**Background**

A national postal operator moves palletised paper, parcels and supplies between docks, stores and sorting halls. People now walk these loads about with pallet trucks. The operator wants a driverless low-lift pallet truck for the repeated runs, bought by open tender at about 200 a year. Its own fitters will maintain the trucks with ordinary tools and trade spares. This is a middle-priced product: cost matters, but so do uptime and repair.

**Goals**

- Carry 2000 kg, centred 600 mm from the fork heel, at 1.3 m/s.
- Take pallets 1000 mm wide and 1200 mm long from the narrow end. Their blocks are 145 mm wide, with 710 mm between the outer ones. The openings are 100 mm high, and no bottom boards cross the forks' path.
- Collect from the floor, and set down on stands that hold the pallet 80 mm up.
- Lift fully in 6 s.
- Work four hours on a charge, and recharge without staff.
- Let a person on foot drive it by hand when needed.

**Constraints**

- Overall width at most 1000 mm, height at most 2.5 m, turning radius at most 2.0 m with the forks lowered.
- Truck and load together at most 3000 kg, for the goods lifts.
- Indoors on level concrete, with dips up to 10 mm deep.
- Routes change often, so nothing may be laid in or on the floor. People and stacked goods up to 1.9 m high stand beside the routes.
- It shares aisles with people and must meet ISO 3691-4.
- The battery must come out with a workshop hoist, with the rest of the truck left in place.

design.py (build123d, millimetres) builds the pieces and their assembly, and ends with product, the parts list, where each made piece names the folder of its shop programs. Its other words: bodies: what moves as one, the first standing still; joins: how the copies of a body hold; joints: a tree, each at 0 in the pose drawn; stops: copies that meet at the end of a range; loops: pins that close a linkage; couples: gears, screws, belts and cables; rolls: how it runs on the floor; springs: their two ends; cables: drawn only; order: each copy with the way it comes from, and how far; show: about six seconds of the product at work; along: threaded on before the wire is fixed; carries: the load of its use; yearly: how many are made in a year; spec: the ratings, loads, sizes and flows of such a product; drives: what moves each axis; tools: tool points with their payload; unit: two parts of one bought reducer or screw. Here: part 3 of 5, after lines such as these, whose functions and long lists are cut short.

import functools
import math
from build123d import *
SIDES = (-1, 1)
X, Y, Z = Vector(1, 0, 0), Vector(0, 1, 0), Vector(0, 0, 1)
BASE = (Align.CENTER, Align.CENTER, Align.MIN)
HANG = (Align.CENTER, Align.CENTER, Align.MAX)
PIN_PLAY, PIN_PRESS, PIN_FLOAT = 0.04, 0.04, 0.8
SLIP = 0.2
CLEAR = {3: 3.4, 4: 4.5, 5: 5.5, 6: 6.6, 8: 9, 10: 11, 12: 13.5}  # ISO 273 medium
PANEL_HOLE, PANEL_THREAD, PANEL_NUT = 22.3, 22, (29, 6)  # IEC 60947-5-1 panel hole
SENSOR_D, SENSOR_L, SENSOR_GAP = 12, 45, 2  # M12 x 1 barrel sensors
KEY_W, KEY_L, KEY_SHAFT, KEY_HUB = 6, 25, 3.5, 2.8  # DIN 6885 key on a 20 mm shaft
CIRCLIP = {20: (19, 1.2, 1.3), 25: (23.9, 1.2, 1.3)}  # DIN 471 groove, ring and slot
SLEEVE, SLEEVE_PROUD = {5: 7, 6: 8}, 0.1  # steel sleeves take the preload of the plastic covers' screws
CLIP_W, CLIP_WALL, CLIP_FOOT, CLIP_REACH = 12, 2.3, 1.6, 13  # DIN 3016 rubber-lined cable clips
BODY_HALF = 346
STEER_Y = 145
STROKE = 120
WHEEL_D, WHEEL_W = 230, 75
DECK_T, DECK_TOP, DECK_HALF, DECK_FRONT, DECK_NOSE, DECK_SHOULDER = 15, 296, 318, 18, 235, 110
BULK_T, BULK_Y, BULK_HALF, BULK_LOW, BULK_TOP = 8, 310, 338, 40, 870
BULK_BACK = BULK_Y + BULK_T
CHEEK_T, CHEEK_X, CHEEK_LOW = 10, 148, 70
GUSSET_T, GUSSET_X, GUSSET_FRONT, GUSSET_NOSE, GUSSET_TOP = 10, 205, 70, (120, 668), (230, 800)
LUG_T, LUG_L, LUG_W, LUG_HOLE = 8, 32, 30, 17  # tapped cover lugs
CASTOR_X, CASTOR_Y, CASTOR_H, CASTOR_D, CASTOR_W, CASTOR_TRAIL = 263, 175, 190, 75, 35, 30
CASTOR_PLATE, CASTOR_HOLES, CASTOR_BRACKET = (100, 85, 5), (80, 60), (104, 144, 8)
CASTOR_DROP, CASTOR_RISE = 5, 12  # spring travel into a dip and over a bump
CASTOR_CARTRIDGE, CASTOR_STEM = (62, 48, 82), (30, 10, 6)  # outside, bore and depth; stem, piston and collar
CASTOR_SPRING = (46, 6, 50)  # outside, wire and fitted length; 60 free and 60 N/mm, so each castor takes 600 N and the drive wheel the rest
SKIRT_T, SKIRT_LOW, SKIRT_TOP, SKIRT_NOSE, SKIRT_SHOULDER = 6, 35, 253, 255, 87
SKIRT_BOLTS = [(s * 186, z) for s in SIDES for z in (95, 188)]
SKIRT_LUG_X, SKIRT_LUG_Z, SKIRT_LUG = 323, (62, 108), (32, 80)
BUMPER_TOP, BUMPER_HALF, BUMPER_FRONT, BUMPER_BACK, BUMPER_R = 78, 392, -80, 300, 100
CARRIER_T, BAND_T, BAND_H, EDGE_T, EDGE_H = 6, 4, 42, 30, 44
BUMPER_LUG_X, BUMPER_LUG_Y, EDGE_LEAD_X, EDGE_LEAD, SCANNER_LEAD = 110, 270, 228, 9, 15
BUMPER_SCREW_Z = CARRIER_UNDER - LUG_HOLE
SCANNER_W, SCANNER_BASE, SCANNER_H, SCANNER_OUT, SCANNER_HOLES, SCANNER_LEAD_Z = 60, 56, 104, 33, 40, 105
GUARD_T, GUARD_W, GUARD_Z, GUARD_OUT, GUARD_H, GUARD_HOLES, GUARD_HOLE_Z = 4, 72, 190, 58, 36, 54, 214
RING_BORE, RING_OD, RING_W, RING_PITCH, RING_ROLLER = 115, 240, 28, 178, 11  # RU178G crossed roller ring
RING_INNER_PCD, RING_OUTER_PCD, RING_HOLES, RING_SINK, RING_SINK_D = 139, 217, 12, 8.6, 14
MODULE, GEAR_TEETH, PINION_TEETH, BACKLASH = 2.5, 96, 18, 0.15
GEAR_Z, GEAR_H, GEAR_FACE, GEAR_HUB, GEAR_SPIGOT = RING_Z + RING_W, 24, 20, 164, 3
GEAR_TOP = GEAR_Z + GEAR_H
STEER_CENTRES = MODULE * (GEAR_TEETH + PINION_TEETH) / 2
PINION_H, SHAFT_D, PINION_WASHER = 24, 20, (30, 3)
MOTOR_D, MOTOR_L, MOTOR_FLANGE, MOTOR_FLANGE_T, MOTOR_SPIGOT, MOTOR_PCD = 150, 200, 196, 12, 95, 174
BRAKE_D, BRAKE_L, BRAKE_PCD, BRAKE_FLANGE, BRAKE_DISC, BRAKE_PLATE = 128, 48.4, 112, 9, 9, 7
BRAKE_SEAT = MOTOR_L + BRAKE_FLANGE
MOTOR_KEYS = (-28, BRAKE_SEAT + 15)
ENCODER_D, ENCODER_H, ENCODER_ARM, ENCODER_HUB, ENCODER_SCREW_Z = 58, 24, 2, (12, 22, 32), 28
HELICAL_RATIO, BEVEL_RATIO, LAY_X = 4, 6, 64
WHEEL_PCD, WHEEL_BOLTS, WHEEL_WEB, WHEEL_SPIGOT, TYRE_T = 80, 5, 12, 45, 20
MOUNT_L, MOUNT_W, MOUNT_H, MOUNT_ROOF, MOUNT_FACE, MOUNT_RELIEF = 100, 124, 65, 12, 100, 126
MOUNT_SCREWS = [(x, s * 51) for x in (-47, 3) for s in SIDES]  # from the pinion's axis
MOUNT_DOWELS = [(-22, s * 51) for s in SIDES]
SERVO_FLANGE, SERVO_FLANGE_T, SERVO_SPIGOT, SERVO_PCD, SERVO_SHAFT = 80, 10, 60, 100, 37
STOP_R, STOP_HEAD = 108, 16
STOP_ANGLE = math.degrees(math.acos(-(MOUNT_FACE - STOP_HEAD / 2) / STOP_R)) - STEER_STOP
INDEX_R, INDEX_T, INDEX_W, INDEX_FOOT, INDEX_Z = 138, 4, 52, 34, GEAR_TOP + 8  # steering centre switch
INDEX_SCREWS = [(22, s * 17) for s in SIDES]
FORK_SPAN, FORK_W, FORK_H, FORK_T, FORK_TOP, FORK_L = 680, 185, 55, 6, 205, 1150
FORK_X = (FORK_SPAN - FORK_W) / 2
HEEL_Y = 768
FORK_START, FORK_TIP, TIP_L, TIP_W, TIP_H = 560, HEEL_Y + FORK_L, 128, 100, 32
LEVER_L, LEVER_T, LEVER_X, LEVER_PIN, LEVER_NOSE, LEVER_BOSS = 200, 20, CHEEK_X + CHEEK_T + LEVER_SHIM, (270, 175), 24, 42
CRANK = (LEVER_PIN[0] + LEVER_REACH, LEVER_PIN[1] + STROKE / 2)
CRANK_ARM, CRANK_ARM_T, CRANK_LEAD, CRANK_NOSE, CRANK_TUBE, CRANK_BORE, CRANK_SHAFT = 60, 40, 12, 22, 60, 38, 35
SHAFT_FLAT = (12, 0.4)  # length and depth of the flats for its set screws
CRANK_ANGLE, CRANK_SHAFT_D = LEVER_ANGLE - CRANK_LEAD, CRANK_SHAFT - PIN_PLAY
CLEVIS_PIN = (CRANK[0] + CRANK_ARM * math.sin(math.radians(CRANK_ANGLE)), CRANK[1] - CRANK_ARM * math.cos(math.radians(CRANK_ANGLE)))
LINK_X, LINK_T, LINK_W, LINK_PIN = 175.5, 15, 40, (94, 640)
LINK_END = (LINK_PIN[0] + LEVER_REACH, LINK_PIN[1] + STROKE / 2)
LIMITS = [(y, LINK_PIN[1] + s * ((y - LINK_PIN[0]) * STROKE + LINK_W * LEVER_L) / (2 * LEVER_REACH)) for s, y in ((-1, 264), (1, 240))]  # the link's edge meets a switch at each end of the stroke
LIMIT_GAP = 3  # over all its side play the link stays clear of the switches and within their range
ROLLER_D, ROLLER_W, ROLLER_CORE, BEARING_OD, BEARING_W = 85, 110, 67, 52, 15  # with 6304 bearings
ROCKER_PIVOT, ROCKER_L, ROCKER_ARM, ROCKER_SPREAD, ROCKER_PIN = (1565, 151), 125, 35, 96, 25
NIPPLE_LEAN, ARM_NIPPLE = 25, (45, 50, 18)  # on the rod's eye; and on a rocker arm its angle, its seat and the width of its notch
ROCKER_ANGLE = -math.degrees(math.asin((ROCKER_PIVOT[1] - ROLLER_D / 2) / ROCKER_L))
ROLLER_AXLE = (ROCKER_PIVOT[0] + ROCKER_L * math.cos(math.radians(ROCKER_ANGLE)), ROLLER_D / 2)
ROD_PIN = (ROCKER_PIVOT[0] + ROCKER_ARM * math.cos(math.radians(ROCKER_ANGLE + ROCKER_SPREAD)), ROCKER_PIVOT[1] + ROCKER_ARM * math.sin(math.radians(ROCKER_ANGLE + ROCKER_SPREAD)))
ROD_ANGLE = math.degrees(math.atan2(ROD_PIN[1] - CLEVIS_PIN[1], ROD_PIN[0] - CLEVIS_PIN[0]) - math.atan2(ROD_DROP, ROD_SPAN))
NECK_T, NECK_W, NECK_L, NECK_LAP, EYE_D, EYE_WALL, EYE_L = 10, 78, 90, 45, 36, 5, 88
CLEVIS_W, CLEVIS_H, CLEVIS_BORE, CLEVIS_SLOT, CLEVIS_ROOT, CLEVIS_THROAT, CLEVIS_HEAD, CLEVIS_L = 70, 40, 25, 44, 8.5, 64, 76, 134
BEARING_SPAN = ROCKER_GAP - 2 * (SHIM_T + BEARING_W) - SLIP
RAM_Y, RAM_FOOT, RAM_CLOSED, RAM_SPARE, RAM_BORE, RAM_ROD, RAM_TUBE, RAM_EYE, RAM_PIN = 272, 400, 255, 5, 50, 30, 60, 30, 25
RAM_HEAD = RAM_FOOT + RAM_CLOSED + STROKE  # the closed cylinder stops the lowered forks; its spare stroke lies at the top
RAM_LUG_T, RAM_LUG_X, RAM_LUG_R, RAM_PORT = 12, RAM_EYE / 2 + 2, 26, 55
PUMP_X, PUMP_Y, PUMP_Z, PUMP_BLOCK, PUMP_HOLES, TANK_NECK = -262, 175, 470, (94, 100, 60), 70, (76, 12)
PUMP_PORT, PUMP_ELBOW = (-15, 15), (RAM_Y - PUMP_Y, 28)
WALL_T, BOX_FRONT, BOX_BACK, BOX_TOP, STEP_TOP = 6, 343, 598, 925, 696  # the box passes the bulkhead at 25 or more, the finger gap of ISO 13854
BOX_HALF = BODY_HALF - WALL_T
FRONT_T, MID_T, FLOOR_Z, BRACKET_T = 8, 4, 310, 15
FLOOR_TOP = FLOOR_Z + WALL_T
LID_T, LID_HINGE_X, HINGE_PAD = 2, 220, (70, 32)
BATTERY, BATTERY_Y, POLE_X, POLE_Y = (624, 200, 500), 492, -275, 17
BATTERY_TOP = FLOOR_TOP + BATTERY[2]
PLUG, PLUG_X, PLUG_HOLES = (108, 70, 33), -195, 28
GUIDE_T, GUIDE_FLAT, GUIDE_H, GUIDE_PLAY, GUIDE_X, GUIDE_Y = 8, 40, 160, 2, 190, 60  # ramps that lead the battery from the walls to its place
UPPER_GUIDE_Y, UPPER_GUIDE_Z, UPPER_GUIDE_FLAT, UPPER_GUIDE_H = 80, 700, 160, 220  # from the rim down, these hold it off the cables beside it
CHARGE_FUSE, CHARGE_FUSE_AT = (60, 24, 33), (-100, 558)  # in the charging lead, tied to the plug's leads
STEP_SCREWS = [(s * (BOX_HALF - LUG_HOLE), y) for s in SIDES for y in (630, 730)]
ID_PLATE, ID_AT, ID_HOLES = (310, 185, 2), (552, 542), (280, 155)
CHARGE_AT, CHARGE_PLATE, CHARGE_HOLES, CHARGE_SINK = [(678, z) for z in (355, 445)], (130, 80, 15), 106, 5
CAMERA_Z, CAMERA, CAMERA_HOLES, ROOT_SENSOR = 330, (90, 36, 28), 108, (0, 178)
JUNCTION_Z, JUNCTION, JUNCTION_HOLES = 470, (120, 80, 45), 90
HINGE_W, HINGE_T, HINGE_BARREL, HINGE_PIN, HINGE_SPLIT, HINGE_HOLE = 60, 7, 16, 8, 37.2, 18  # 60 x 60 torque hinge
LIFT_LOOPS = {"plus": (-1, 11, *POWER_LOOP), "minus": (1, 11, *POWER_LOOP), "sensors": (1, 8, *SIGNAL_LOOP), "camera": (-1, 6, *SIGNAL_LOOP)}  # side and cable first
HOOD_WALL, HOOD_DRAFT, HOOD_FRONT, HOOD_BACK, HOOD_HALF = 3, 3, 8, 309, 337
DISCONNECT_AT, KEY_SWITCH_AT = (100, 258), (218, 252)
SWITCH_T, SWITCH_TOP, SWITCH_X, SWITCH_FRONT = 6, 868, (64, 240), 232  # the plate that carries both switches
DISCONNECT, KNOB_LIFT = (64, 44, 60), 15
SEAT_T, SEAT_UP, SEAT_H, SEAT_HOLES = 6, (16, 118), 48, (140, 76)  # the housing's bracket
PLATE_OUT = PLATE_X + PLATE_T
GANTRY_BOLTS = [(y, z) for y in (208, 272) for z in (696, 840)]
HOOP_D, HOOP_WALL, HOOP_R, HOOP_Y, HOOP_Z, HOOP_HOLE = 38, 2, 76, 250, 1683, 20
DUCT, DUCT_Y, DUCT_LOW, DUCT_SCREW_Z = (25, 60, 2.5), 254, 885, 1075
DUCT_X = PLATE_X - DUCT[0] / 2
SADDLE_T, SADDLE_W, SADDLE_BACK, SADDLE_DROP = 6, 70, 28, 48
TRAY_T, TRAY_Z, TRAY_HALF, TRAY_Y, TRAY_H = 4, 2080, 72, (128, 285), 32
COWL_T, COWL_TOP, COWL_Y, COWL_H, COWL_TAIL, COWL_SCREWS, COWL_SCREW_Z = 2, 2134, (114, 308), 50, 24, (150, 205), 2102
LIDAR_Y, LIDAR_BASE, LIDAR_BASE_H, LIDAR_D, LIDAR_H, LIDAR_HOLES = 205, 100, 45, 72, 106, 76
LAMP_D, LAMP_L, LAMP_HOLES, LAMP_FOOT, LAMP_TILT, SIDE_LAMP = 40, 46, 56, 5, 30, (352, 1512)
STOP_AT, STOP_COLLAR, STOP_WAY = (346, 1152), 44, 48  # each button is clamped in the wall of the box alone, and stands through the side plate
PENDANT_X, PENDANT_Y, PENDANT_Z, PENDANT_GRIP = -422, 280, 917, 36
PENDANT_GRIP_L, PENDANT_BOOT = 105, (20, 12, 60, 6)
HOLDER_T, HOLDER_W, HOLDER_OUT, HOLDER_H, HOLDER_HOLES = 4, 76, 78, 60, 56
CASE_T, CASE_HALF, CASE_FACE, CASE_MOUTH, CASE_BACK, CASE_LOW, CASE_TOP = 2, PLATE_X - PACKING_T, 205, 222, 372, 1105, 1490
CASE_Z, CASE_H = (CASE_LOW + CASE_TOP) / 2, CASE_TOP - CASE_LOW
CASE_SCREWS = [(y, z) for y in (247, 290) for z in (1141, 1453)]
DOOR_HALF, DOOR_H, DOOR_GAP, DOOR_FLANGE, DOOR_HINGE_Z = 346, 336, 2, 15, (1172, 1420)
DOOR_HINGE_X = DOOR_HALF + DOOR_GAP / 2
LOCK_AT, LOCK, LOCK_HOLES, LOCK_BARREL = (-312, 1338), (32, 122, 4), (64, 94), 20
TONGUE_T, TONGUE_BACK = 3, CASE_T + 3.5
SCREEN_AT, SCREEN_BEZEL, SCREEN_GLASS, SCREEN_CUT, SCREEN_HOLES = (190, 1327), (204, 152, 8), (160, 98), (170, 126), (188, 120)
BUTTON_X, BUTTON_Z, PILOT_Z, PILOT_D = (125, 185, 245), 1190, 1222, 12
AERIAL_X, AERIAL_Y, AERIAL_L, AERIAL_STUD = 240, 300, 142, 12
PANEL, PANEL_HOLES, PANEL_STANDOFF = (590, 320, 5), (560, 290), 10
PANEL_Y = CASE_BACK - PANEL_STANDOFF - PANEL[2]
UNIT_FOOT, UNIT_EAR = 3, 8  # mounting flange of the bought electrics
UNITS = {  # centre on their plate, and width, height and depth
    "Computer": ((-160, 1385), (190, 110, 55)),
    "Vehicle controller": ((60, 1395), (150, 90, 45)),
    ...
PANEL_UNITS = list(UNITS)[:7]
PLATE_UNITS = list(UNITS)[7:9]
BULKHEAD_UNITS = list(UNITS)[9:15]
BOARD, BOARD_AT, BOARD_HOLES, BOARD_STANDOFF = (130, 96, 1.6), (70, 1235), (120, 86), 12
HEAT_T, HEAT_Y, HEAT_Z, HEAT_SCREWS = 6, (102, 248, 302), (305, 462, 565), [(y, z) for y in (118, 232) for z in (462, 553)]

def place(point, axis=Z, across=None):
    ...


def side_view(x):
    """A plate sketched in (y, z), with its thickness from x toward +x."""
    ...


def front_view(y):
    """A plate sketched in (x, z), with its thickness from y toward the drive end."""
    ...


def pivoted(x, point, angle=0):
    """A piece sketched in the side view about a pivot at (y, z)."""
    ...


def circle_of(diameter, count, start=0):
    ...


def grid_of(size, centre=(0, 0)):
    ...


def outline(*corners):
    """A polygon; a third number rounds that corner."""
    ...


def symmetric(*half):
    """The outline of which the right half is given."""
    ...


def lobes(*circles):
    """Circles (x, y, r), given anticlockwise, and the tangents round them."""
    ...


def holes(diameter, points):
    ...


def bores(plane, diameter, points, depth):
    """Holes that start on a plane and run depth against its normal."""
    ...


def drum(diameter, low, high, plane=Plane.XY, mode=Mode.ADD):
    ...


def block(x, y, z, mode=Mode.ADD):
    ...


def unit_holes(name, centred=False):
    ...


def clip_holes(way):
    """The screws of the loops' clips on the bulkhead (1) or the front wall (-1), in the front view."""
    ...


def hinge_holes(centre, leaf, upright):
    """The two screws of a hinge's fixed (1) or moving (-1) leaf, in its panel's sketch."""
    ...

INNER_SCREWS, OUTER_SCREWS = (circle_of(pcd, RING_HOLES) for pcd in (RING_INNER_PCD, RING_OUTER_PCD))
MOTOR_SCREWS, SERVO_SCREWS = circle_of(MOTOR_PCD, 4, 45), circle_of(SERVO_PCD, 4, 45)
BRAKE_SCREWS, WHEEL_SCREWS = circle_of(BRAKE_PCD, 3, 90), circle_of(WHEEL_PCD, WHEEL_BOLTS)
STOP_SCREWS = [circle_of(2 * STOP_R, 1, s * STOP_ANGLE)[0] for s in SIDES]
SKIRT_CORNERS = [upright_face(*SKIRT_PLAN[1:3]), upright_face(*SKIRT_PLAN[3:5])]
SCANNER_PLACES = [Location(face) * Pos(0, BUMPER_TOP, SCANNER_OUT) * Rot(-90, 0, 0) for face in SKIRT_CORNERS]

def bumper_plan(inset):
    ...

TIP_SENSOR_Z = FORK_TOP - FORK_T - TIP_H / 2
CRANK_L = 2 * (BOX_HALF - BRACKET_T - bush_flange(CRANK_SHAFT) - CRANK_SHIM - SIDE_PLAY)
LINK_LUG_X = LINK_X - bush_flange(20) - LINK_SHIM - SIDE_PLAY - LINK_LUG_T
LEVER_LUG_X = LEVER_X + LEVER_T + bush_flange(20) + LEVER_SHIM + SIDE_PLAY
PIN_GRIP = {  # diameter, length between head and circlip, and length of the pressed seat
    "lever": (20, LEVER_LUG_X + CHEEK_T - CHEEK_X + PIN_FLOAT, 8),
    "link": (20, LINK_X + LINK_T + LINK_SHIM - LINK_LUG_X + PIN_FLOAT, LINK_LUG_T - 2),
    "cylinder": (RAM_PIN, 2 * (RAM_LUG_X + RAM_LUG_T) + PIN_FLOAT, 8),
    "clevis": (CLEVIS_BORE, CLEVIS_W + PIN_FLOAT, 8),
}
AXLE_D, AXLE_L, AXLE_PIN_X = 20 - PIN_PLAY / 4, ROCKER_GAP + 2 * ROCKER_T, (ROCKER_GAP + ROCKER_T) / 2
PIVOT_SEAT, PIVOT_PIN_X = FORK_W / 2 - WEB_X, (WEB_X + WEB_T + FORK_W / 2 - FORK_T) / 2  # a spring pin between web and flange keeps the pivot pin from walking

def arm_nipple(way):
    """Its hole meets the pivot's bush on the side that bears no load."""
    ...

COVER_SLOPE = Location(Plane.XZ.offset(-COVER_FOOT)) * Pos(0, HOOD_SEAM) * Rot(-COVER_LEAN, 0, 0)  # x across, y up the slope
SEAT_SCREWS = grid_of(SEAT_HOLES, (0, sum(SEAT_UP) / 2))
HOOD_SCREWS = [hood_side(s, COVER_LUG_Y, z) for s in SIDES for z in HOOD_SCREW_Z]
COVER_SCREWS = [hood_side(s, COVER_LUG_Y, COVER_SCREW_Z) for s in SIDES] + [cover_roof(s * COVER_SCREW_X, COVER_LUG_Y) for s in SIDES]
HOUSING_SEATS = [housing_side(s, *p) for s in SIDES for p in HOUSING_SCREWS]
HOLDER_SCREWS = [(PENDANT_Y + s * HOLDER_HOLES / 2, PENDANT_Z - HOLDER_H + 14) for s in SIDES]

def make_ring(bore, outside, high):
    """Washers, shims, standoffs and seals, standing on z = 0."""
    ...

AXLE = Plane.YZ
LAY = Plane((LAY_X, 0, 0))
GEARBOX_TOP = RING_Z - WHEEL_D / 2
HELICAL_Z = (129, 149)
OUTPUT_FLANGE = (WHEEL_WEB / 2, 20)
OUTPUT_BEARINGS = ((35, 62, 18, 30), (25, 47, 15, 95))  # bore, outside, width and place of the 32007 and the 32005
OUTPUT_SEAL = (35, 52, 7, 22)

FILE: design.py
def make_gearbox_housing():
    with BuildPart() as housing:
        drum(168, 44, 98, AXLE)
        drum(90, 22, 44, AXLE)
        drum(76, 98, 115, AXLE)
        block((44, 90), (-48, 48), (50, 121))
        with BuildSketch(Plane.XY.offset(121)):
            add(lobes((0, 0, 84), (LAY_X, 0, 60)))
        extrude(amount=39)
        drum(166, 160, GEARBOX_TOP)
        drum(RING_BORE - PIN_PLAY, GEARBOX_TOP, GEARBOX_TOP + 12)
        drum(156, 50, 92, AXLE, Mode.SUBTRACT)  # the oil rooms
        with BuildSketch(Plane.XY.offset(HELICAL_Z[0] - 2)):
            add(lobes((0, 0, 20), (LAY_X, 0, 54)))
        extrude(amount=25, mode=Mode.SUBTRACT)
        drum(20.06, 70, 157, LAY, Mode.SUBTRACT)
        drum(34.06, 150, GEARBOX_TOP + 12, mode=Mode.SUBTRACT)
        drum(OUTPUT_SEAL[1], OUTPUT_SEAL[3], 30, AXLE, Mode.SUBTRACT)
        drum(40, 30, 111, AXLE, Mode.SUBTRACT)
        for _, outside, width, x in OUTPUT_BEARINGS:
            drum(outside, x, x + width, AXLE, Mode.SUBTRACT)
        bores(Plane.XY.offset(GEARBOX_TOP), 8, INNER_SCREWS, 17)
    return housing.part


def make_gearbox_input():
    top = GEAR_TOP - 8 - WHEEL_D / 2
    with BuildPart() as shaft:
        drum(2 * LAY_X / (HELICAL_RATIO + 1) - SLIP, HELICAL_Z[0], 153)
        drum(34, 153, top)
        drum(SHAFT_D, top - 38, top, mode=Mode.SUBTRACT)
        block((0, SHAFT_D / 2 + KEY_HUB), (-KEY_W / 2, KEY_W / 2), (top - 38, top), Mode.SUBTRACT)
    return shaft.part


def make_gearbox_lay_shaft():
    with BuildPart() as shaft:
        with Locations((0, 0, 54)):
            Cone(54 / BEVEL_RATIO, 74 / BEVEL_RATIO, 20, align=BASE)
        drum(20, 74, 156.9)
        drum(2 * LAY_X * HELICAL_RATIO / (HELICAL_RATIO + 1), *HELICAL_Z)
    return shaft.part


def make_gearbox_output():
    face = lambda r: LAY_X + r / BEVEL_RATIO + SLIP
    with BuildPart() as shaft:
        with BuildSketch():
            add(outline((-4, 0), (110, 0), (110, 12.48), (94.9, 12.48), (94.9, 17.48), (88, 17.48), (88, 74), (face(74), 74), (face(54), 54), (78, 50), (78, 17.48), (OUTPUT_FLANGE[1], 17.48), (OUTPUT_FLANGE[1], 55),
                        (OUTPUT_FLANGE[0], 55), (OUTPUT_FLANGE[0], WHEEL_SPIGOT / 2 - 0.02), (-4, WHEEL_SPIGOT / 2 - 0.02)))
        revolve(axis=Axis.X)
        bores(AXLE.offset(OUTPUT_FLANGE[1]), 12, WHEEL_SCREWS, OUTPUT_FLANGE[1] - OUTPUT_FLANGE[0])
    return shaft.part


def make_wheel_centre():
    rim = WHEEL_D - 2 * TYRE_T
    with BuildPart() as centre:
        drum(rim, -WHEEL_W / 2, WHEEL_W / 2)
        drum(rim - 20, WHEEL_WEB / 2, WHEEL_W, mode=Mode.SUBTRACT)
        drum(rim - 20, -WHEEL_W, -WHEEL_WEB / 2, mode=Mode.SUBTRACT)
        Hole(WHEEL_SPIGOT / 2)
        bores(Plane.XY.offset(WHEEL_WEB / 2), CLEAR[12], WHEEL_SCREWS, WHEEL_WEB)
    return centre.part


def make_tyre(outside, bore, width, edge):
    with BuildPart() as tyre:
        Cylinder(outside / 2, width)
        fillet(tyre.edges().filter_by(GeomType.CIRCLE), edge)
        Hole(bore / 2)
    return tyre.part


def make_roller_core():
    with BuildPart() as core:
        Cylinder(ROLLER_CORE / 2, ROLLER_W)
        Hole(BEARING_OD / 2 - 3.5)
        drum(BEARING_OD - PIN_PRESS / 2, BEARING_SPAN / 2, ROLLER_W, mode=Mode.SUBTRACT)  # 52 N7
        drum(BEARING_OD - PIN_PRESS / 2, -ROLLER_W, -BEARING_SPAN / 2, mode=Mode.SUBTRACT)
    return core.part


def make_motor_case():
    with BuildPart() as case:
        drum(MOTOR_FLANGE, 0, MOTOR_FLANGE_T)
        drum(MOTOR_SPIGOT - PIN_PLAY, -4, 0)
        drum(MOTOR_D, MOTOR_FLANGE_T, MOTOR_L)
        with Locations((0, 0, 32)):  # cooling flutes
            with PolarLocations(MOTOR_D / 2, 20, 9):
                Box(10, 9, MOTOR_L - 60, align=BASE, mode=Mode.SUBTRACT)
        block((-30, 30), (-94, -66), (120, 180))  # terminal box
        drum(91, 25, MOTOR_L - 25, mode=Mode.SUBTRACT)
        Hole(12.53)
        bores(Plane.XY.offset(MOTOR_FLANGE_T), CLEAR[8], MOTOR_SCREWS, MOTOR_FLANGE_T)
        bores(Plane.XY.offset(MOTOR_L), 6, BRAKE_SCREWS, 14)
    return case.part

def make_motor_rotor():
    with BuildPart() as rotor:
        drum(SHAFT_D, -44, BRAKE_SEAT + 32)
        drum(ENCODER_HUB[0], MOTOR_L, BRAKE_SEAT + BRAKE_L + ENCODER_HUB[2])
        drum(25, -4, MOTOR_L - 1)
        drum(90, 25.1, MOTOR_L - 25.1)
        with BuildSketch(Plane.YZ.offset(SHAFT_D / 2 - KEY_SHAFT)):  # P9 keyways
            with Locations(*[(0, z) for z in MOTOR_KEYS]):
                SlotOverall(KEY_L, KEY_W - PIN_PRESS / 2, rotation=90)
        extrude(amount=KEY_W, mode=Mode.SUBTRACT)
    return rotor.part


def make_brake_flange():
    """The steel counter face of the disc, under z = 0."""
    with BuildPart() as flange:
        drum(BRAKE_D, -BRAKE_FLANGE, 0)
        Hole(17.5)
        bores(Plane.XY, 6.4, BRAKE_SCREWS, BRAKE_FLANGE)
    return flange.part


def make_brake_body():
    low = BRAKE_DISC + BRAKE_PLATE + SLIP
    with BuildPart() as body:
        drum(BRAKE_D, low, BRAKE_L)
        with Locations(*BRAKE_SCREWS):
            Cylinder(5, low, align=BASE)
        Hole(17.5)
        bores(Plane.XY.offset(BRAKE_L), 6.4, BRAKE_SCREWS, BRAKE_L)
    return body.part


def make_brake_plate():
    with BuildPart() as plate:
        drum(BRAKE_D - 1, BRAKE_DISC, BRAKE_DISC + BRAKE_PLATE)
        Hole(17.5)
        bores(Plane.XY.offset(BRAKE_L), 10.4, BRAKE_SCREWS, BRAKE_L)
    return plate.part


def make_brake_rotor():
    with BuildPart() as rotor:
        drum(BRAKE_PCD - 12, 0, BRAKE_DISC)
        drum(34, 0, 28)
        Hole(SHAFT_D / 2)
        block((0, SHAFT_D / 2 + KEY_HUB), (-KEY_W / 2, KEY_W / 2), (0, 28), Mode.SUBTRACT)
    return rotor.part


def make_encoder_body():
    with BuildPart() as body:
        with BuildSketch():
            add(lobes(*[(x, y, 8) for x, y in BRAKE_SCREWS]))
            holes(6.4, BRAKE_SCREWS)
        extrude(amount=ENCODER_ARM)
        drum(ENCODER_D, 0, ENCODER_H)
        Hole(ENCODER_HUB[1] / 2 + 0.05)
    return body.part


def make_encoder_hub():
    with BuildPart() as hub:
        add(make_ring(*ENCODER_HUB))
        bores(Plane.YZ.offset(ENCODER_HUB[1] / 2), 4, [(0, ENCODER_SCREW_Z)], ENCODER_HUB[1] / 2)
    return hub.part


def make_steering_reducer():
    with BuildPart() as case:
        with BuildSketch():
            RectangleRounded(SERVO_FLANGE + 4, SERVO_FLANGE + 4, 6)
            holes(CLEAR[6], SERVO_SCREWS)
        extrude(amount=SERVO_FLANGE_T)
        drum(SERVO_SPIGOT - PIN_PLAY, -3, 0)
        drum(SERVO_FLANGE, 0, 95)
        drum(25.06, -3, 30, mode=Mode.SUBTRACT)
        drum(50, 30, 45, mode=Mode.SUBTRACT)
    return case.part


def make_steering_servo():
    with BuildPart() as servo:
        with BuildSketch(Plane.XY.offset(95)):
            Rectangle(58, 58)
        extrude(amount=95)
        chamfer(servo.edges().filter_by(Axis.Z), 7)
        drum(54, 190, 212)  # absolute encoder
        block((-14, 14), (25, 41), (150, 180))  # socket
    return servo.part


def make_steering_shaft():
    with BuildPart() as shaft:
        drum(SHAFT_D - 0.02, -SERVO_SHAFT, 0)
        drum(25, PINION_H - SERVO_SHAFT, 31)
        drum(49, 30.1, 44.9)  # planet carrier
        with BuildSketch(Plane.YZ.offset(SHAFT_D / 2 - KEY_SHAFT)):
            with Locations((0, PINION_H / 2 - SERVO_SHAFT)):
                SlotOverall(20, KEY_W, rotation=90)
        extrude(amount=KEY_W)  # the key comes fitted
        drum(6, -SERVO_SHAFT, 16 - SERVO_SHAFT, mode=Mode.SUBTRACT)
    return shaft.part


CASTOR_PISTON = -CASTOR_PLATE[2] - CASTOR_SPRING[2]
CASTOR_COLLAR = -CASTOR_CARTRIDGE[2] - CASTOR_RISE


def make_castor_top():
    """The plate seats on z = 0; the spring lies in the cartridge under it."""
    (length, width, thick), (outside, bore, depth), (stem, piston, _) = CASTOR_PLATE, CASTOR_CARTRIDGE, CASTOR_STEM
    with BuildPart() as top:
        with BuildSketch():
            RectangleRounded(length, width, 8)
            holes(CLEAR[8], grid_of(CASTOR_HOLES))
        extrude(amount=-thick)
        drum(outside, -depth, -thick)
        drum(bore + 0.1, CASTOR_PISTON - piston - CASTOR_DROP, -thick, mode=Mode.SUBTRACT)
        drum(stem + 0.1, -depth, -thick, mode=Mode.SUBTRACT)
    return top.part


def make_castor_stem():
    """Slides in the cartridge; its collar is the upper race of the swivel."""
    (outside, bore, _), (stem, piston, collar) = CASTOR_CARTRIDGE, CASTOR_STEM
    with BuildPart() as part:
        drum(bore, CASTOR_PISTON - piston, CASTOR_PISTON)
        drum(stem, CASTOR_COLLAR, CASTOR_PISTON)
        drum(outside, CASTOR_COLLAR - collar, CASTOR_COLLAR)
        drum(stem - 10, CASTOR_COLLAR - collar - 10, CASTOR_COLLAR)
    return part.part


def make_castor_fork():
    axle, crown = (CASTOR_TRAIL, CASTOR_D / 2 - CASTOR_H), CASTOR_COLLAR - CASTOR_STEM[2] - 0.1
    with BuildPart() as fork:
        with BuildSketch(Plane.YZ):
            add(outline((-28, crown), (-28, crown - 14), (axle[0] - 8, axle[1] - 14, 10), (axle[0] + 16, axle[1] - 10, 10), (28, crown)))
        extrude(amount=CASTOR_W / 2 + 6, both=True)
        block((-CASTOR_W / 2 - 1, CASTOR_W / 2 + 1), (-80, 80), (-CASTOR_H, crown - 10), Mode.SUBTRACT)
        drum(CASTOR_CARTRIDGE[0], crown - 4, crown)
        drum(CASTOR_STEM[0] - 10 + 0.1, crown - 10, crown, mode=Mode.SUBTRACT)
        with Locations((0, *axle)):
            Cylinder(6, CASTOR_W + 18, rotation=(0, 90, 0))
    return fork.part


def cylinder_eye(way):
    with BuildPart() as eye:
        with BuildSketch(Plane.YZ):
            Circle(RAM_PIN)
            with Locations((0, way * 15)):
                Rectangle(RAM_ROD, 30)
            Circle(RAM_PIN / 2 + 0.02, mode=Mode.SUBTRACT)
        extrude(amount=RAM_EYE / 2, both=True)
    return eye.part


RAM_BASE, RAM_PISTON = 45, 22


def make_cylinder_barrel():
    top = RAM_CLOSED - 36
    with BuildPart() as barrel:
        drum(RAM_TUBE, 29, top)
        chamfer(barrel.edges().filter_by(GeomType.CIRCLE), 2)
        add(cylinder_eye(1))
        drum(22, -38, 0, Plane((0, 0, RAM_PORT), z_dir=X))  # G1/4 port with a hose-burst valve
        with BuildSketch(Plane((-38, 0, RAM_PORT), z_dir=-X)):
            RegularPolygon(9.5, 6, major_radius=False)
        extrude(amount=20)
        drum(RAM_BORE, RAM_BASE, RAM_BASE + RAM_PISTON + STROKE + RAM_SPARE, mode=Mode.SUBTRACT)
        drum(RAM_ROD + 0.06, RAM_BASE, top, mode=Mode.SUBTRACT)
    return barrel.part


def make_cylinder_ram():
    tail = RAM_BASE - RAM_CLOSED
    with BuildPart() as ram:
        drum(RAM_ROD, tail, -28)
        drum(RAM_BORE - 0.06, tail, tail + RAM_PISTON)
        add(cylinder_eye(-1))
    return ram.part


def make_power_pack():
    width, depth, height = PUMP_BLOCK
    with BuildPart() as pump:
        drum(80, 0, 170)  # motor
        fillet(pump.edges().sort_by(Axis.Z)[-1], 8)
        block((-24, 24), (34, 58), (110, 150))  # start contactor
        Box(width, depth, height)
        with Locations(place((0, -depth / 2, 0), -Y)):  # lowering solenoid
            Cylinder(17, 38, align=BASE)
        port, (reach, arm) = Plane((PUMP_PORT[0], depth / 2, PUMP_PORT[1]), z_dir=Y), PUMP_ELBOW
        with BuildSketch(port):  # G1/4 pressure port, with an elbow that points the hose at the cylinder
            RegularPolygon(9.5, 6, major_radius=False)
        extrude(amount=16)
        drum(16, 0, reach - depth / 2 + 9, port)
        drum(14, 0, arm, Plane((PUMP_PORT[0], reach, PUMP_PORT[1]), z_dir=X))
        with BuildSketch(Plane((PUMP_PORT[0] + arm, reach, PUMP_PORT[1]), z_dir=X)):
            RegularPolygon(9.5, 6, major_radius=False)
        extrude(amount=-14)
        bores(Plane.YZ.offset(width / 2), 10, circle_of(PUMP_HOLES, 2), 20)
        drum(TANK_NECK[0], -height / 2, TANK_NECK[1] - height / 2, mode=Mode.SUBTRACT)
    return pump.part


def make_pump_tank():
    with BuildPart() as tank:
        drum(88, -155, -PUMP_BLOCK[2] / 2)
        fillet(tank.edges().sort_by(Axis.Z)[0], 12)
        drum(TANK_NECK[0], -PUMP_BLOCK[2] / 2, TANK_NECK[1] - PUMP_BLOCK[2] / 2)
        drum(20, 38, 58, Plane((0, 0, -52), z_dir=-Y))  # filler and breather
    return tank.part


# Bought electrics


def make_battery():
    width, depth, height = BATTERY
    with BuildPart() as battery:
        Box(width, depth, height, align=BASE)
        fillet(battery.edges().filter_by(Axis.Z), 6)
        with Locations((0, 0, height)):  # filler caps of the twelve cells
            with GridLocations(100, 100, 6, 2):
                Cylinder(11, 10, align=BASE)
        with Locations(*[(POLE_X, s * POLE_Y, height) for s in SIDES]):
            Cylinder(10, PLUG[2], align=BASE)
        with BuildSketch(Plane.YZ.offset(-width / 2), Plane.YZ.offset(width / 2 - 5)):  # lifting eyes
            add(symmetric((40, height), (22, height + 45, 14)))
            holes(25, [(0, height + 22)])
        extrude(amount=5)
        bores(Plane.XY.offset(height), 5, [(PLUG_X + s * PLUG_HOLES / 2, 0) for s in SIDES], 14)
    return battery.part


def make_battery_plug():
    with BuildPart() as plug:
        Box(*PLUG, align=BASE)
        fillet(plug.edges().filter_by(Axis.X), 4)
        bores(Plane.XY.offset(PLUG[2]), CLEAR[5], circle_of(PLUG_HOLES, 2), PLUG[2])
    return plug.part


def make_charge_fuse():
    """An in-line holder; the lead enters at both ends."""
    length, width, height = CHARGE_FUSE
    with BuildPart() as holder:
        Box(length - 16, width, height, align=BASE)
        fillet(holder.edges().filter_by(Axis.X), 4)
        drum(width - 8, -length / 2, length / 2, Plane((0, 0, height / 2), z_dir=X))
    return holder.part


def make_unit(name, fins=0, sockets=0):
    """A boxed electrical unit on its mounting flange, with its plug sockets across the lower half of its face."""
    width, height, depth = UNITS[name][1]
    with BuildPart() as unit:
        with BuildSketch():
            RectangleRounded(width + 4 * UNIT_EAR - 4, height, 4)
            holes(CLEAR[4 if name in PANEL_UNITS else 5], unit_holes(name, centred=True))
        extrude(amount=UNIT_FOOT)
        with BuildSketch():
            RectangleRounded(width, height, 4)
        extrude(amount=depth)
        if fins:
            with Locations((0, height / 4, depth)):
                with GridLocations(width / (fins + 1), 0, fins, 1):
                    Box(width / (fins + 1) / 2, height / 2, 16, mode=Mode.SUBTRACT)
        if sockets:
            with Locations((0, -height / 4, depth)):
                with GridLocations(width / sockets, 0, sockets, 1):
                    Box(0.6 * width / sockets, min(height / 4, 14), 4, mode=Mode.SUBTRACT)
    return unit.part


@functools.cache
def make_barrel_sensor():
    """M12 x 1; its face lies on z = 0."""
    with BuildPart() as sensor:
        drum(SENSOR_D, -SENSOR_L + 5, 0)
        drum(8, -SENSOR_L, 0)
    return sensor.part


def make_scanner_base():
    with BuildPart() as base:
        Box(SCANNER_W, SCANNER_W, SCANNER_BASE, align=BASE)
        fillet(base.edges().filter_by(Axis.Z).group_by(Axis.Y)[0], 20)
        bores(Plane.XY.offset(10), 5, [(s * SCANNER_HOLES / 2, 0) for s in SIDES], 10)
    return base.part


def make_scanner_hood():
    with BuildPart() as hood:
        with BuildSketch(Plane.XZ):
            add(outline((0, SCANNER_BASE), (23, SCANNER_BASE), (28, SCANNER_H - 10), (28, SCANNER_H, 4), (0, SCANNER_H)))
        revolve(axis=Axis.Z)
    return hood.part


def make_safety_edge():
    """Hangs under z = 0."""
    with BuildPart() as edge:
        with BuildLine() as path:
            FilletPolyline(*bumper_plan(0), radius=BUMPER_R)
        with BuildSketch(Plane.XZ.offset(-BUMPER_BACK)):
            add(outline((-BUMPER_HALF, 0, 14), (-BUMPER_HALF, -EDGE_H, 14), (EDGE_T - BUMPER_HALF, -EDGE_H), (EDGE_T - BUMPER_HALF, 0)))
        sweep(path=path.line)
        bores(Plane.XZ.offset(3 - BUMPER_FRONT - EDGE_T), EDGE_LEAD + 1, [(EDGE_LEAD_X, -LUG_HOLE)], 3)  # its lead leaves here
    return edge.part


def make_lidar_base():
    with BuildPart() as base:
        Box(LIDAR_BASE, LIDAR_BASE, LIDAR_BASE_H, align=BASE)
        fillet(base.edges().filter_by(Axis.Z), 8)
        bores(Plane.XY.offset(10), 5, grid_of((LIDAR_HOLES, LIDAR_HOLES)), 10)
    return base.part


def make_lidar_hood():
    with BuildPart() as hood:
        drum(LIDAR_D, LIDAR_BASE_H, LIDAR_H)
        fillet(hood.edges().sort_by(Axis.Z)[-1], 5)
    return hood.part


def make_lamp_body():
    with BuildPart() as lamp:
        with BuildSketch():
            SlotCenterToCenter(LAMP_HOLES, 12)
            holes(CLEAR[4], circle_of(LAMP_HOLES, 2))
        extrude(amount=LAMP_FOOT)
        drum(LAMP_D, 0, LAMP_L - 14)
    return lamp.part


def make_lamp_lens():
    with BuildPart() as lens:
        drum(LAMP_D - 2, LAMP_L - 14, LAMP_L)
        fillet(lens.edges().sort_by(Axis.Z)[-1], 10)
    return lens.part


def make_aerial():
    with BuildPart() as aerial:
        drum(AERIAL_STUD, -12, 0)
        drum(18, 0, 14)
        with Locations((0, 0, 14)):
            Cone(5, 3, AERIAL_L - 14, align=BASE)
    return aerial.part


@functools.cache
def make_switch_body(thread, collar, high, deep):
    """A panel switch or lamp: its collar seats on z = 0, its contacts lie behind the thread."""
    with BuildPart() as body:
        drum(collar, 0, high)
        chamfer(body.edges().sort_by(Axis.Z)[-1], 1)
        drum(thread, -20, 0)
        drum(thread - 2, -deep, 0)
    return body.part


def make_disconnect_switch():
    """Under z = 0, with its M22 neck standing through the panel."""
    with BuildPart() as switch:
        Box(*DISCONNECT, align=HANG)
        fillet(switch.edges().filter_by(Axis.Z), 4)
        drum(PANEL_THREAD, 0, SWITCH_T + PANEL_NUT[1] + 1)
        drum(8, 0, SWITCH_T + KNOB_LIFT + 24)
    return switch.part


def make_disconnect_knob():
    with BuildPart() as knob:
        add(make_mushroom_head())
        drum(8, 0, 26, mode=Mode.SUBTRACT)
    return knob.part


@functools.cache
def make_mushroom_head():
    with BuildPart() as head:
        drum(40, 20, 39)
        fillet(head.edges().sort_by(Axis.Z)[-1], 9)
        drum(18, 11, 20)
    return head.part


def make_switch_key():
    with BuildPart() as key:
        with BuildSketch(Plane.XZ):
            add(symmetric((4, 11), (4, 19), (12, 24, 4), (12, 42, 8)))
            holes(5, [(0, 36)])
        extrude(amount=1.5, both=True)
    return key.part


def make_screen_case():
    with BuildPart() as case:
        with BuildSketch():
            RectangleRounded(*SCREEN_BEZEL[:2], 6)
        extrude(amount=SCREEN_BEZEL[2])
        chamfer(case.edges().group_by(Axis.Z)[-1], 2)
        with BuildSketch():
            RectangleRounded(*SCREEN_CUT, 2)
        extrude(amount=-32)
        with Locations((0, 0, SCREEN_BEZEL[2])):
            Box(*SCREEN_GLASS, 2, align=HANG, mode=Mode.SUBTRACT)
        bores(Plane.XY.offset(6), 4, grid_of(SCREEN_HOLES), 6)
    return case.part


def make_screen_glass():
    with BuildPart() as glass:
        with Locations((0, 0, SCREEN_BEZEL[2] - 2)):
            Box(*SCREEN_GLASS, 1.5, align=BASE)
    return glass.part


def make_pendant():
    """Its head stands on z = 0, and its grip hangs through the holder."""
    with BuildPart() as pendant:
        for z, width, depth in ((0, 52, 56), (45, 72, 96), (85, 72, 104), (104, 58, 86)):
            with BuildSketch(Plane.XY.offset(z)):
                RectangleRounded(width, depth, 14)
        loft(ruled=True)
        drum(PENDANT_GRIP, -PENDANT_GRIP_L, 0)
        fillet(pendant.edges().sort_by(Axis.Z)[0], 8)
    return pendant.part


def make_pendant_boot():
    """Keeps the cord from kinking where it leaves the grip."""
    root, tip, length, bore = PENDANT_BOOT
    with BuildPart() as boot:
        with Locations((0, 0, -PENDANT_GRIP_L)):
            Cone(tip / 2, root / 2, length, align=HANG)
        fillet(boot.edges().sort_by(Axis.Z)[0], 2)
        drum(bore, -PENDANT_GRIP_L - length, -PENDANT_GRIP_L, mode=Mode.SUBTRACT)
    return boot.part


def make_pendant_keys():
    with BuildPart() as keys:
        block((-37, -36), (-30, 30), (49, 82))
        with Locations(*[place((-37, y, z), -X) for y, z in grid_of((34, 16), (0, 65))]):
            Cylinder(6, 4, align=BASE)
    return keys.part


def make_camera():
    """Its flange seats behind the wall, at z = 0; its face is flush with the outside."""
    with BuildPart() as camera:
        with BuildSketch():
            RectangleRounded(CAMERA_HOLES + 14, CAMERA[1], 6)
            holes(CLEAR[5], [(s * CAMERA_HOLES / 2, 0) for s in SIDES])
        extrude(amount=-UNIT_FOOT)
        with Locations((0, 0, WALL_T)):
            Box(*CAMERA, align=HANG)
        bores(Plane.XY.offset(WALL_T), 16, [(x, 0) for x in (-28, 0, 28)], 2)
    return camera.part


def make_junction_box():
    with BuildPart() as box:
        Box(*JUNCTION, align=BASE)
        fillet(box.edges().filter_by(Axis.Z), 6)
        bores(Plane.XY.offset(10), 5, [(s * JUNCTION_HOLES / 2, 0) for s in SIDES], 10)
    return box.part


def make_charging_block():
    with BuildPart() as plate:
        with BuildSketch():
            RectangleRounded(*CHARGE_PLATE[:2], 8)
        extrude(amount=CHARGE_PLATE[2])
        with Locations(*[(x, y, CHARGE_PLATE[2]) for x, y in circle_of(CHARGE_HOLES, 2)]):
            CounterBoreHole(CLEAR[6] / 2, 5.5, CHARGE_SINK)
        with Locations((0, 0, CHARGE_PLATE[2])):
            add(make_charging_contact(), mode=Mode.SUBTRACT)
    return plate.part


@functools.cache
def make_charging_contact():
    """Let into the block's face, which lies at z = 0."""
    with BuildPart() as contact:
        with BuildSketch():
            RectangleRounded(CHARGE_HOLES - 16, CHARGE_PLATE[1] - 16, 5)
        extrude(amount=4, both=True)
        chamfer(contact.edges().group_by(Axis.Z)[-1], 2)
    return contact.part


HINGE_AXIS = Plane((0, 0, HINGE_BARREL / 2), x_dir=X, z_dir=Y)


def hinge_leaf(way, low, high):
    """The leaf lies on z = 0 toward way * x; its barrel reaches from low to high along y."""
    half, inner = HINGE_W / 2, HINGE_BARREL / 2 + 0.3
    with BuildPart() as leaf:
        block((way * inner, way * half), (-half, half), (0, HINGE_T))
        fillet(leaf.edges().filter_by(Axis.Z).group_by(Axis.X)[-(way > 0)], 3)
        block((0, way * inner), (low, high), (0, HINGE_T))
        drum(HINGE_BARREL, low, high, HINGE_AXIS)
        with Locations(*[(way * HINGE_HOLE, s * HINGE_HOLE, HINGE_T) for s in SIDES]):
            CounterSinkHole(3.2, 1.12 * 6, counter_sink_angle=90)
    return leaf.part


def make_hinge_fixed_leaf():
    with BuildPart() as leaf:
        add(hinge_leaf(-1, -HINGE_W / 2, HINGE_SPLIT - HINGE_W / 2))
        drum(HINGE_PIN, 0, HINGE_W / 2 - 0.5, HINGE_AXIS)
    return leaf.part


def make_hinge_moving_leaf():
    with BuildPart() as leaf:
        add(hinge_leaf(1, HINGE_SPLIT - HINGE_W / 2 + SLIP, HINGE_W / 2))
        drum(HINGE_PIN + PIN_PLAY, 0, HINGE_W / 2, HINGE_AXIS, Mode.SUBTRACT)
    return leaf.part


def make_lock_body():
    width, length, thick = LOCK
    with BuildPart() as body:
        with BuildSketch():
            with Locations((0, width / 2 - length / 2)):
                RectangleRounded(width, length, 4)
        extrude(amount=thick)
        drum(LOCK_BARREL, -CASE_T, 0)
        Hole(6.03)
        bores(Plane.XY.offset(thick), 4, [(0, -drop) for drop in LOCK_HOLES], thick)
    return body.part


def make_lock_handle():
    width, length, thick = LOCK
    with BuildPart() as handle:
        with BuildSketch(Plane.XY.offset(thick + 0.1)):
            with Locations((0, width / 2 - length / 2)):
                RectangleRounded(width - 6, length - 6, 4)
        extrude(amount=7)
        chamfer(handle.edges().group_by(Axis.Z)[-1], 1.5)
        drum(12, TONGUE_T - TONGUE_BACK, thick + 1)
        block((-4, 4), (-4, 4), (-TONGUE_BACK, 0))
        drum(4, -TONGUE_BACK, 4, mode=Mode.SUBTRACT)
    return handle.part


def make_lock_cam():
    with BuildPart() as cam:
        with BuildSketch(Plane.XY.offset(-TONGUE_BACK)):
            add(lobes((0, 0, 11), (-44, 0, 7)))
            Rectangle(8, 8, mode=Mode.SUBTRACT)
        extrude(amount=TONGUE_T)
    return cam.part


# Where the pieces sit

STEER = Pos(0, STEER_Y, 0)
GEARBOX = STEER * Pos(0, 0, WHEEL_D / 2)
WHEEL = GEARBOX * Location(AXLE)
MOTOR, BRAKE = STEER * Pos(0, 0, GEAR_TOP), STEER * Pos(0, 0, GEAR_TOP + BRAKE_SEAT)
MOUNT = STEER * Pos(-STEER_CENTRES, 0, DECK_TOP)
SERVO = MOUNT * Pos(0, 0, MOUNT_H)
SERVO_OUTPUT = SERVO * Rot(0, 0, 180 / PINION_TEETH)  # a gap of the pinion faces a tooth of the gear
PINION = SERVO_OUTPUT * Pos(0, 0, -SERVO_SHAFT)
INDEX = STEER * Rot(0, 0, STOP_ANGLE) * Pos(INDEX_R, 0, DECK_TOP)
CASTORS = [Pos(s * CASTOR_X, CASTOR_Y, CASTOR_H) for s in SIDES]
CASTOR_WHEELS = [castor * place((0, CASTOR_TRAIL, CASTOR_D / 2 - CASTOR_H), X) for castor in CASTORS]
PUMP = Pos(PUMP_X, PUMP_Y, PUMP_Z)
RODS = [place((s * FORK_X, *CLEVIS_PIN), Y.rotate(Axis.X, ROD_ANGLE), X) for s in SIDES]
ROD_EYES = [place((s * FORK_X, *ROD_PIN), X * s, Y.rotate(Axis.X, NIPPLE_LEAN)) for s in SIDES]
PIVOTS = [pivoted(s * FORK_X, ROCKER_PIVOT) for s in SIDES]
PIVOT_PINS = [place((s * FORK_X, *ROCKER_PIVOT), X * s, Y) for s in SIDES]
ROCKERS = [pivot * Rot(0, 0, ROCKER_ANGLE) for pivot in PIVOTS]
ARM_FACES = [(rocker * Pos(0, 0, s * AXLE_L / 2), s) for rocker in ROCKERS for s in SIDES]
CRANK_ARMS = [pivoted(s * FORK_X, CRANK, CRANK_ANGLE - 90) for s in SIDES]
ROLLERS = [pivoted(s * FORK_X, ROLLER_AXLE, ROCKER_ANGLE) for s in SIDES]
BEARINGS = [roller * place((0, 0, s * BEARING_SPAN / 2), Z * s) for roller in ROLLERS for s in SIDES]
BATTERY_PLUG = Pos(PLUG_X, BATTERY_Y, BATTERY_TOP)
GUIDES, UPPER_GUIDES = ([place((s * BOX_HALF, BATTERY_Y + t * y, z), Y * s, X * -s) for s in SIDES for t in SIDES] for y, z in ((GUIDE_Y, FLOOR_TOP), (UPPER_GUIDE_Y, UPPER_GUIDE_Z)))
FRONT_GUIDES = [side_view(s * GUIDE_X) * Pos(BOX_FRONT + FRONT_T, FLOOR_TOP) for s in SIDES]
CLIPS = [(d, place((x, y, z), Y * way, X * (s * way))) for way, y in ((1, BULK_BACK), (-1, BOX_FRONT)) for (s, d, *_), (x, z) in zip(LIFT_LOOPS.values(), clip_holes(way))]
CHARGERS = [side_view(BODY_HALF) * Pos(*p) for p in CHARGE_AT]
CAMERA_SEAT = place((0, HEEL_Y - WALL_T, CAMERA_Z), Y, X)
DOOR = front_view(CASE_FACE)
LOCK_SEAT, SCREEN_SEAT = DOOR * Pos(*LOCK_AT), DOOR * Pos(*SCREEN_AT)
BOARD_SEAT = front_view(PANEL_Y + PANEL[2] - BOARD_STANDOFF) * Pos(*BOARD_AT)
LIDAR = Pos(0, LIDAR_Y, TRAY_Z + TRAY_T)
PENDANT = Pos(PENDANT_X, PENDANT_Y, PENDANT_Z)
OVER = Rot(180, 0, 0)
UNIT_SEATS = {
    **{name: front_view(PANEL_Y) * Pos(*UNITS[name][0]) for name in PANEL_UNITS},
    **{name: side_view(GUSSET_X + GUSSET_T + HEAT_T) * Pos(*UNITS[name][0]) for name in PLATE_UNITS},
    **{name: front_view(BULK_Y) * Pos(*UNITS[name][0]) for name in BULKHEAD_UNITS},
    "Charge contactor": front_view(HEEL_Y - WALL_T) * Pos(*UNITS["Charge contactor"][0]),
    "Stop distributor": side_view(GUSSET_X + GUSSET_T) * Pos(*UNITS["Stop distributor"][0]),
    "Voice unit": COVER_SLOPE * Pos(*UNITS["Voice unit"][0], SEAT_T),
}
HINGES = [place((s * LID_HINGE_X, BOX_BACK, BOX_TOP + LID_T), Z, -Y) for s in SIDES] + [place((DOOR_HINGE_X, CASE_FACE, z), -Y, -X) for z in DOOR_HINGE_Z]
DISCONNECT_SEAT, KEY_SEAT = Pos(*DISCONNECT_AT, SWITCH_TOP), Pos(*KEY_SWITCH_AT, SWITCH_TOP)
LAMPS = [place((s * PLATE_OUT, *SIDE_LAMP), X * s, Y.rotate(Axis.X, LAMP_TILT)) for s in SIDES] + [place((0, HOOP_Y - HOOP_D / 2 - SADDLE_T, HOOP_Z), -Y, X)]
STOP_BUTTONS = [place((s * CASE_HALF, *STOP_AT), X * s) for s in SIDES]
BUTTONS, PILOTS = [DOOR * Pos(x, BUTTON_Z) for x in BUTTON_X], [DOOR * Pos(x, PILOT_Z) for x in BUTTON_X]
AERIALS = [Pos(s * AERIAL_X, AERIAL_Y, CASE_TOP) for s in SIDES]
DUCT_NUTS = [front_view(DUCT_Y - DUCT[1] / 2) * Pos(s * DUCT_X, DUCT_SCREW_Z) for s in SIDES]
BUMPER_LUGS = [place((s * BUMPER_LUG_X, 0, BUMPER_SCREW_Z), Y, Z) for s in SIDES] + [place((s * BODY_HALF, BUMPER_LUG_Y, BUMPER_SCREW_Z), X * -s, Z) for s in SIDES]
STEP_LUGS = [place((x, y, STEP_TOP), Z, X * x) for x, y in STEP_SCREWS]
SENSORS = [  # the face, and how far behind it the lock nut bears
    (INDEX * place((STOP_R + STOP_HEAD / 2 + SENSOR_GAP - INDEX_R, 0, INDEX_Z - DECK_TOP), -X), INDEX_R + INDEX_T - STOP_R - STOP_HEAD / 2 - SENSOR_GAP),
    *[(place((LINK_X + LINK_T + LIMIT_GAP, *p), -X), GUSSET_X + GUSSET_T - LINK_X - LINK_T - LIMIT_GAP) for p in LIMITS],
    *[(place((s * FORK_X, FORK_TIP, TIP_SENSOR_Z), Y), FORK_T) for s in SIDES],
    (place((ROOT_SENSOR[0], HEEL_Y, ROOT_SENSOR[1]), Y), WALL_T),
]


def on(seat, points, height=0):
    return [seat * Pos(*p, height) for p in points]


def behind(seats, depth):
    return [seat * Pos(0, 0, -depth) * OVER for seat in seats]


def outward(x, points):
    """On both sides of the truck, facing away from its middle."""
    return [place((s * x, *p), X * s) for s in SIDES for p in points]


def flanks(x, width, points):
    """On both ends of an eye that lies on either side of the truck."""
    return [place((s * (x + width / 2) + t * width / 2, *p), X * t) for s in SIDES for p in points for t in SIDES]


def on_sleeves(seats):
    return [seat * Pos(0, 0, SLEEVE_PROUD) for seat in seats]


def unit_screws(names):
    return [at for name in names for at in on(UNIT_SEATS[name], unit_holes(name, centred=True), UNIT_FOOT)]


def hinge_screws(hinges, leaf):
    return [at for hinge in hinges for at in on(hinge, hinge_holes((0, 0), -leaf, True), HINGE_T)]


def circlips(*pins):
    return [at * Pos(0, 0, -PIN_GRIP[kind][1] - CIRCLIP[PIN_GRIP[kind][0]][2]) for kind in pins for at in SEATS[f"{kind.capitalize()} pin"]]


RING_SCREW_Z, SLEEVE_L = GEAR_Z - RING_SINK, HOOD_WALL + SLEEVE_PROUD
CAP, BUTTON, SUNK = "ISO4762", "ISO7380", "ISO10642"
SCREWS = {  # standard, diameter, length and seats; those without a lock nut come with a nylon locking patch, DIN 267-28
    "Slewing ring screw": (CAP, 8, 30, on(STEER, OUTER_SCREWS, RING_SCREW_Z)),
    "Gear screw": (CAP, 8, 55, on(MOTOR, INNER_SCREWS, -RING_SINK)),

    "Steering stop screw": (CAP, 10, 16, on(MOTOR, STOP_SCREWS)),
    "Motor screw": (CAP, 8, 25, on(MOTOR, MOTOR_SCREWS, MOTOR_FLANGE_T)),
    "Brake screw": (CAP, 6, 70, on(BRAKE, BRAKE_SCREWS, BRAKE_L + ENCODER_ARM)),
    "Encoder set screw": ("ISO4026", 4, 5, [BRAKE * place((ENCODER_HUB[0] / 2 + 5, 0, BRAKE_L + ENCODER_SCREW_Z), X)]),
    "Wheel bolt": ("ISO4017", 12, 25, behind(on(WHEEL, WHEEL_SCREWS), WHEEL_WEB / 2)),
    "Mount screw": (CAP, 8, 80, on(SERVO, MOUNT_SCREWS)),
    "Servo screw": (CAP, 6, 20, on(SERVO, SERVO_SCREWS, SERVO_FLANGE_T)),
    "Pinion screw": (CAP, 6, 16, behind([PINION], PINION_WASHER[1])),
    "Index screw": (CAP, 5, 12, on(INDEX, INDEX_SCREWS, INDEX_T)),
    "Castor screw": (CAP, 8, 14, [at for castor in CASTORS for at in behind(on(castor, grid_of(CASTOR_HOLES)), CASTOR_PLATE[2])]),
    "Pump screw": (CAP, 10, 25, on(side_view(-GUSSET_X), [(PUMP_Y + s * PUMP_HOLES / 2, PUMP_Z) for s in SIDES])),
    "Heat plate screw": (CAP, 6, 16, on(side_view(GUSSET_X + GUSSET_T), HEAT_SCREWS, HEAT_T)),
    "Controller screw": (CAP, 5, 8, unit_screws(PLATE_UNITS)),
    "Switchgear screw": (CAP, 5, 10, unit_screws(BULKHEAD_UNITS + ["Stop distributor"])),
    "Skirt bolt": (BUTTON, 8, 16, on(front_view(0), SKIRT_BOLTS)),
    "Skirt lug screw": (CAP, 8, 16, [place((s * SKIRT_LUG_X, BULK_BACK, z), Y) for s in SIDES for z in SKIRT_LUG_Z]),
    "Bumper screw": (CAP, 6, 12, [lug * Pos(0, 0, SKIRT_T) for lug in BUMPER_LUGS]),
    "Scanner screw": (CAP, 5, 12, [at for scanner in SCANNER_PLACES for at in behind(on(scanner, circle_of(SCANNER_HOLES, 2)), CARRIER_T)]),
    "Guard screw": (BUTTON, 6, 10, [Location(face) * Pos(s * GUARD_HOLES / 2, GUARD_HOLE_Z, GUARD_T) for face in SKIRT_CORNERS for s in SIDES]),
    "Shaft set screw": ("ISO4026", 8, 20, [place((s * (BOX_HALF - BRACKET_T / 2), CRANK[0], CRANK[1] - CRANK_SHAFT_D / 2 + SHAFT_FLAT[1] - 20), -Z) for s in SIDES]),
    "Plug screw": (CAP, 5, 45, on(BATTERY_PLUG, circle_of(PLUG_HOLES, 2), PLUG[2])),
    "Clip screw": (CAP, 5, 8, [at * Pos(0, 0, CLIP_FOOT) for _, at in CLIPS]),
    "Step screw": (BUTTON, 6, 10, [lug * Pos(0, 0, LID_T) for lug in STEP_LUGS]),
    "Plate screw": (BUTTON, 4, 8, behind(on(side_view(-BODY_HALF), grid_of(ID_HOLES, ID_AT)), ID_PLATE[2])),
    "Charging screw": (CAP, 6, 16, [at for charger in CHARGERS for at in on(charger, circle_of(CHARGE_HOLES, 2), CHARGE_PLATE[2] - CHARGE_SINK)]),
    "Camera screw": (CAP, 5, 8, behind(on(CAMERA_SEAT, circle_of(CAMERA_HOLES, 2)), UNIT_FOOT)),
    "Contactor screw": (CAP, 5, 8, unit_screws(["Charge contactor"])),
    "Junction screw": (BUTTON, 5, 12, on(place((0, HEEL_Y, JUNCTION_Z), Y, X), circle_of(JUNCTION_HOLES, 2))),
    "Box hinge screw": (SUNK, 6, 14, hinge_screws(HINGES[:2], 1)),
    "Lid hinge screw": (SUNK, 6, 14, hinge_screws(HINGES[:2], -1)),
    "Frame hinge screw": (SUNK, 6, 14, hinge_screws(HINGES[2:], 1)),
    "Door hinge screw": (SUNK, 6, 14, hinge_screws(HINGES[2:], -1)),
    "Hood screw": (BUTTON, 6, 10, on_sleeves(HOOD_SCREWS)),
    "Cover screw": (BUTTON, 6, 10, on_sleeves(COVER_SCREWS)),
    "Bracket screw": (BUTTON, 5, 10, behind(on(COVER_SLOPE, SEAT_SCREWS), SLEEVE_L)),
    "Housing screw": (BUTTON, 5, 10, on_sleeves([COVER_SLOPE * seat for seat in HOUSING_SEATS])),
    "Voice unit screw": (CAP, 5, 8, unit_screws(["Voice unit"])),
    "Gantry bolt": (BUTTON, 10, 35, outward(PLATE_OUT, GANTRY_BOLTS)),
    "Blanking screw": (BUTTON, 5, 12, [at * Pos(0, 0, 1) for at in DUCT_NUTS]),
    "Lidar screw": (CAP, 5, 12, behind(on(LIDAR, grid_of((LIDAR_HOLES, LIDAR_HOLES))), TRAY_T)),
    "Cowl screw": (BUTTON, 4, 6, outward(TRAY_HALF + COWL_T, [(y, COWL_SCREW_Z) for y in COWL_SCREWS])),
    "Lamp screw": (BUTTON, 4, 10, [at for lamp in LAMPS for at in on(lamp, circle_of(LAMP_HOLES, 2), LAMP_FOOT)]),
    "Holder screw": (BUTTON, 5, 12, behind(on(side_view(-PLATE_OUT), HOLDER_SCREWS), HOLDER_T)),
    "Box screw": (BUTTON, 6, 16, outward(PLATE_OUT, CASE_SCREWS)),
    "Mounting plate screw": (CAP, 5, 12, on(front_view(PANEL_Y), grid_of(PANEL_HOLES, (0, CASE_Z)))),
    "Unit screw": (CAP, 4, 8, unit_screws(PANEL_UNITS)),
    "Board screw": (CAP, 3, 6, on(BOARD_SEAT, grid_of(BOARD_HOLES), BOARD[2])),
    "Screen screw": (BUTTON, 4, 6, behind(on(SCREEN_SEAT, grid_of(SCREEN_HOLES)), CASE_T)),
    "Lock screw": (BUTTON, 4, 6, behind(on(LOCK_SEAT, [(0, -drop) for drop in LOCK_HOLES]), CASE_T)),
    "Tongue screw": (BUTTON, 4, 8, behind([LOCK_SEAT], TONGUE_BACK + 1)),
}
SEATS = {  # other small parts that go in along their own axis
    **{name: row[-1] for name, row in SCREWS.items()},
    "Mount dowel": on(MOUNT, MOUNT_DOWELS, -10),
    "Lever pin": outward(LEVER_LUG_X + CHEEK_T, [LEVER_PIN]),
    "Link pin": outward(GUSSET_X + GUSSET_T, [LINK_PIN]) + [at * OVER for at in outward(LINK_LUG_X, [LINK_END])],
    "Cylinder pin": [place((-RAM_LUG_X - RAM_LUG_T, RAM_Y, z), -X) for z in (RAM_FOOT, RAM_HEAD)],
    "Clevis pin": behind(outward(FORK_X - CLEVIS_W / 2, [CLEVIS_PIN]), 0),
    "Crank bush": outward(CRANK_L / 2, [CRANK]),
    "Lever bush": outward(LEVER_X + LEVER_T, [LEVER_PIN]),
    "Link bush": outward(LINK_X + LINK_T, [LINK_PIN]) + behind(outward(LINK_X, [LINK_END]), 0),
    "Arm bush": [arm * Pos(CRANK_ARM, 0, CRANK_ARM_T / 2) for arm in CRANK_ARMS],
    "Eye bush": flanks(FORK_X - EYE_L / 2, EYE_L, [ROD_PIN]),
    "Pivot bush": [face * place((0, 0, 0), Z * s, X.rotate(Axis.Z, ARM_NIPPLE[0])) for face, s in ARM_FACES],
    "Grease nipple": [at * place((reach, 0, 0), X) for seats, reach in ((CRANK_ARMS, CRANK_ARM + CRANK_NOSE), (ROD_EYES, EYE_D / 2)) for at in seats] + [face * arm_nipple(-s) for face, s in ARM_FACES],
    "Shaft plug": outward(BODY_HALF, [CRANK]),
    "Roller shim": [bearing * Pos(0, 0, BEARING_W) for bearing in BEARINGS],
    "Pivot spring pin": [place((s * (FORK_X + PIVOT_PIN_X), *ROCKER_PIVOT), -Z) for s in SIDES],
    "Axle spring pin": [roller * Pos(0, 0, s * AXLE_PIN_X) * Rot(90, 0, 0) for roller in ROLLERS for s in SIDES],
    "Sensor nut": [at for face, depth in SENSORS for at in behind([face], depth)],
    "Aerial nut": behind(AERIALS, CASE_T),
    "Pilot nut": behind(PILOTS, CASE_T),
    "Panel nut": behind(BUTTONS, CASE_T) + behind(STOP_BUTTONS, CASE_T) + behind([KEY_SEAT], SWITCH_T) + [DISCONNECT_SEAT],
    "Clinch nut": behind(outward(CASE_HALF, CASE_SCREWS), CASE_T),
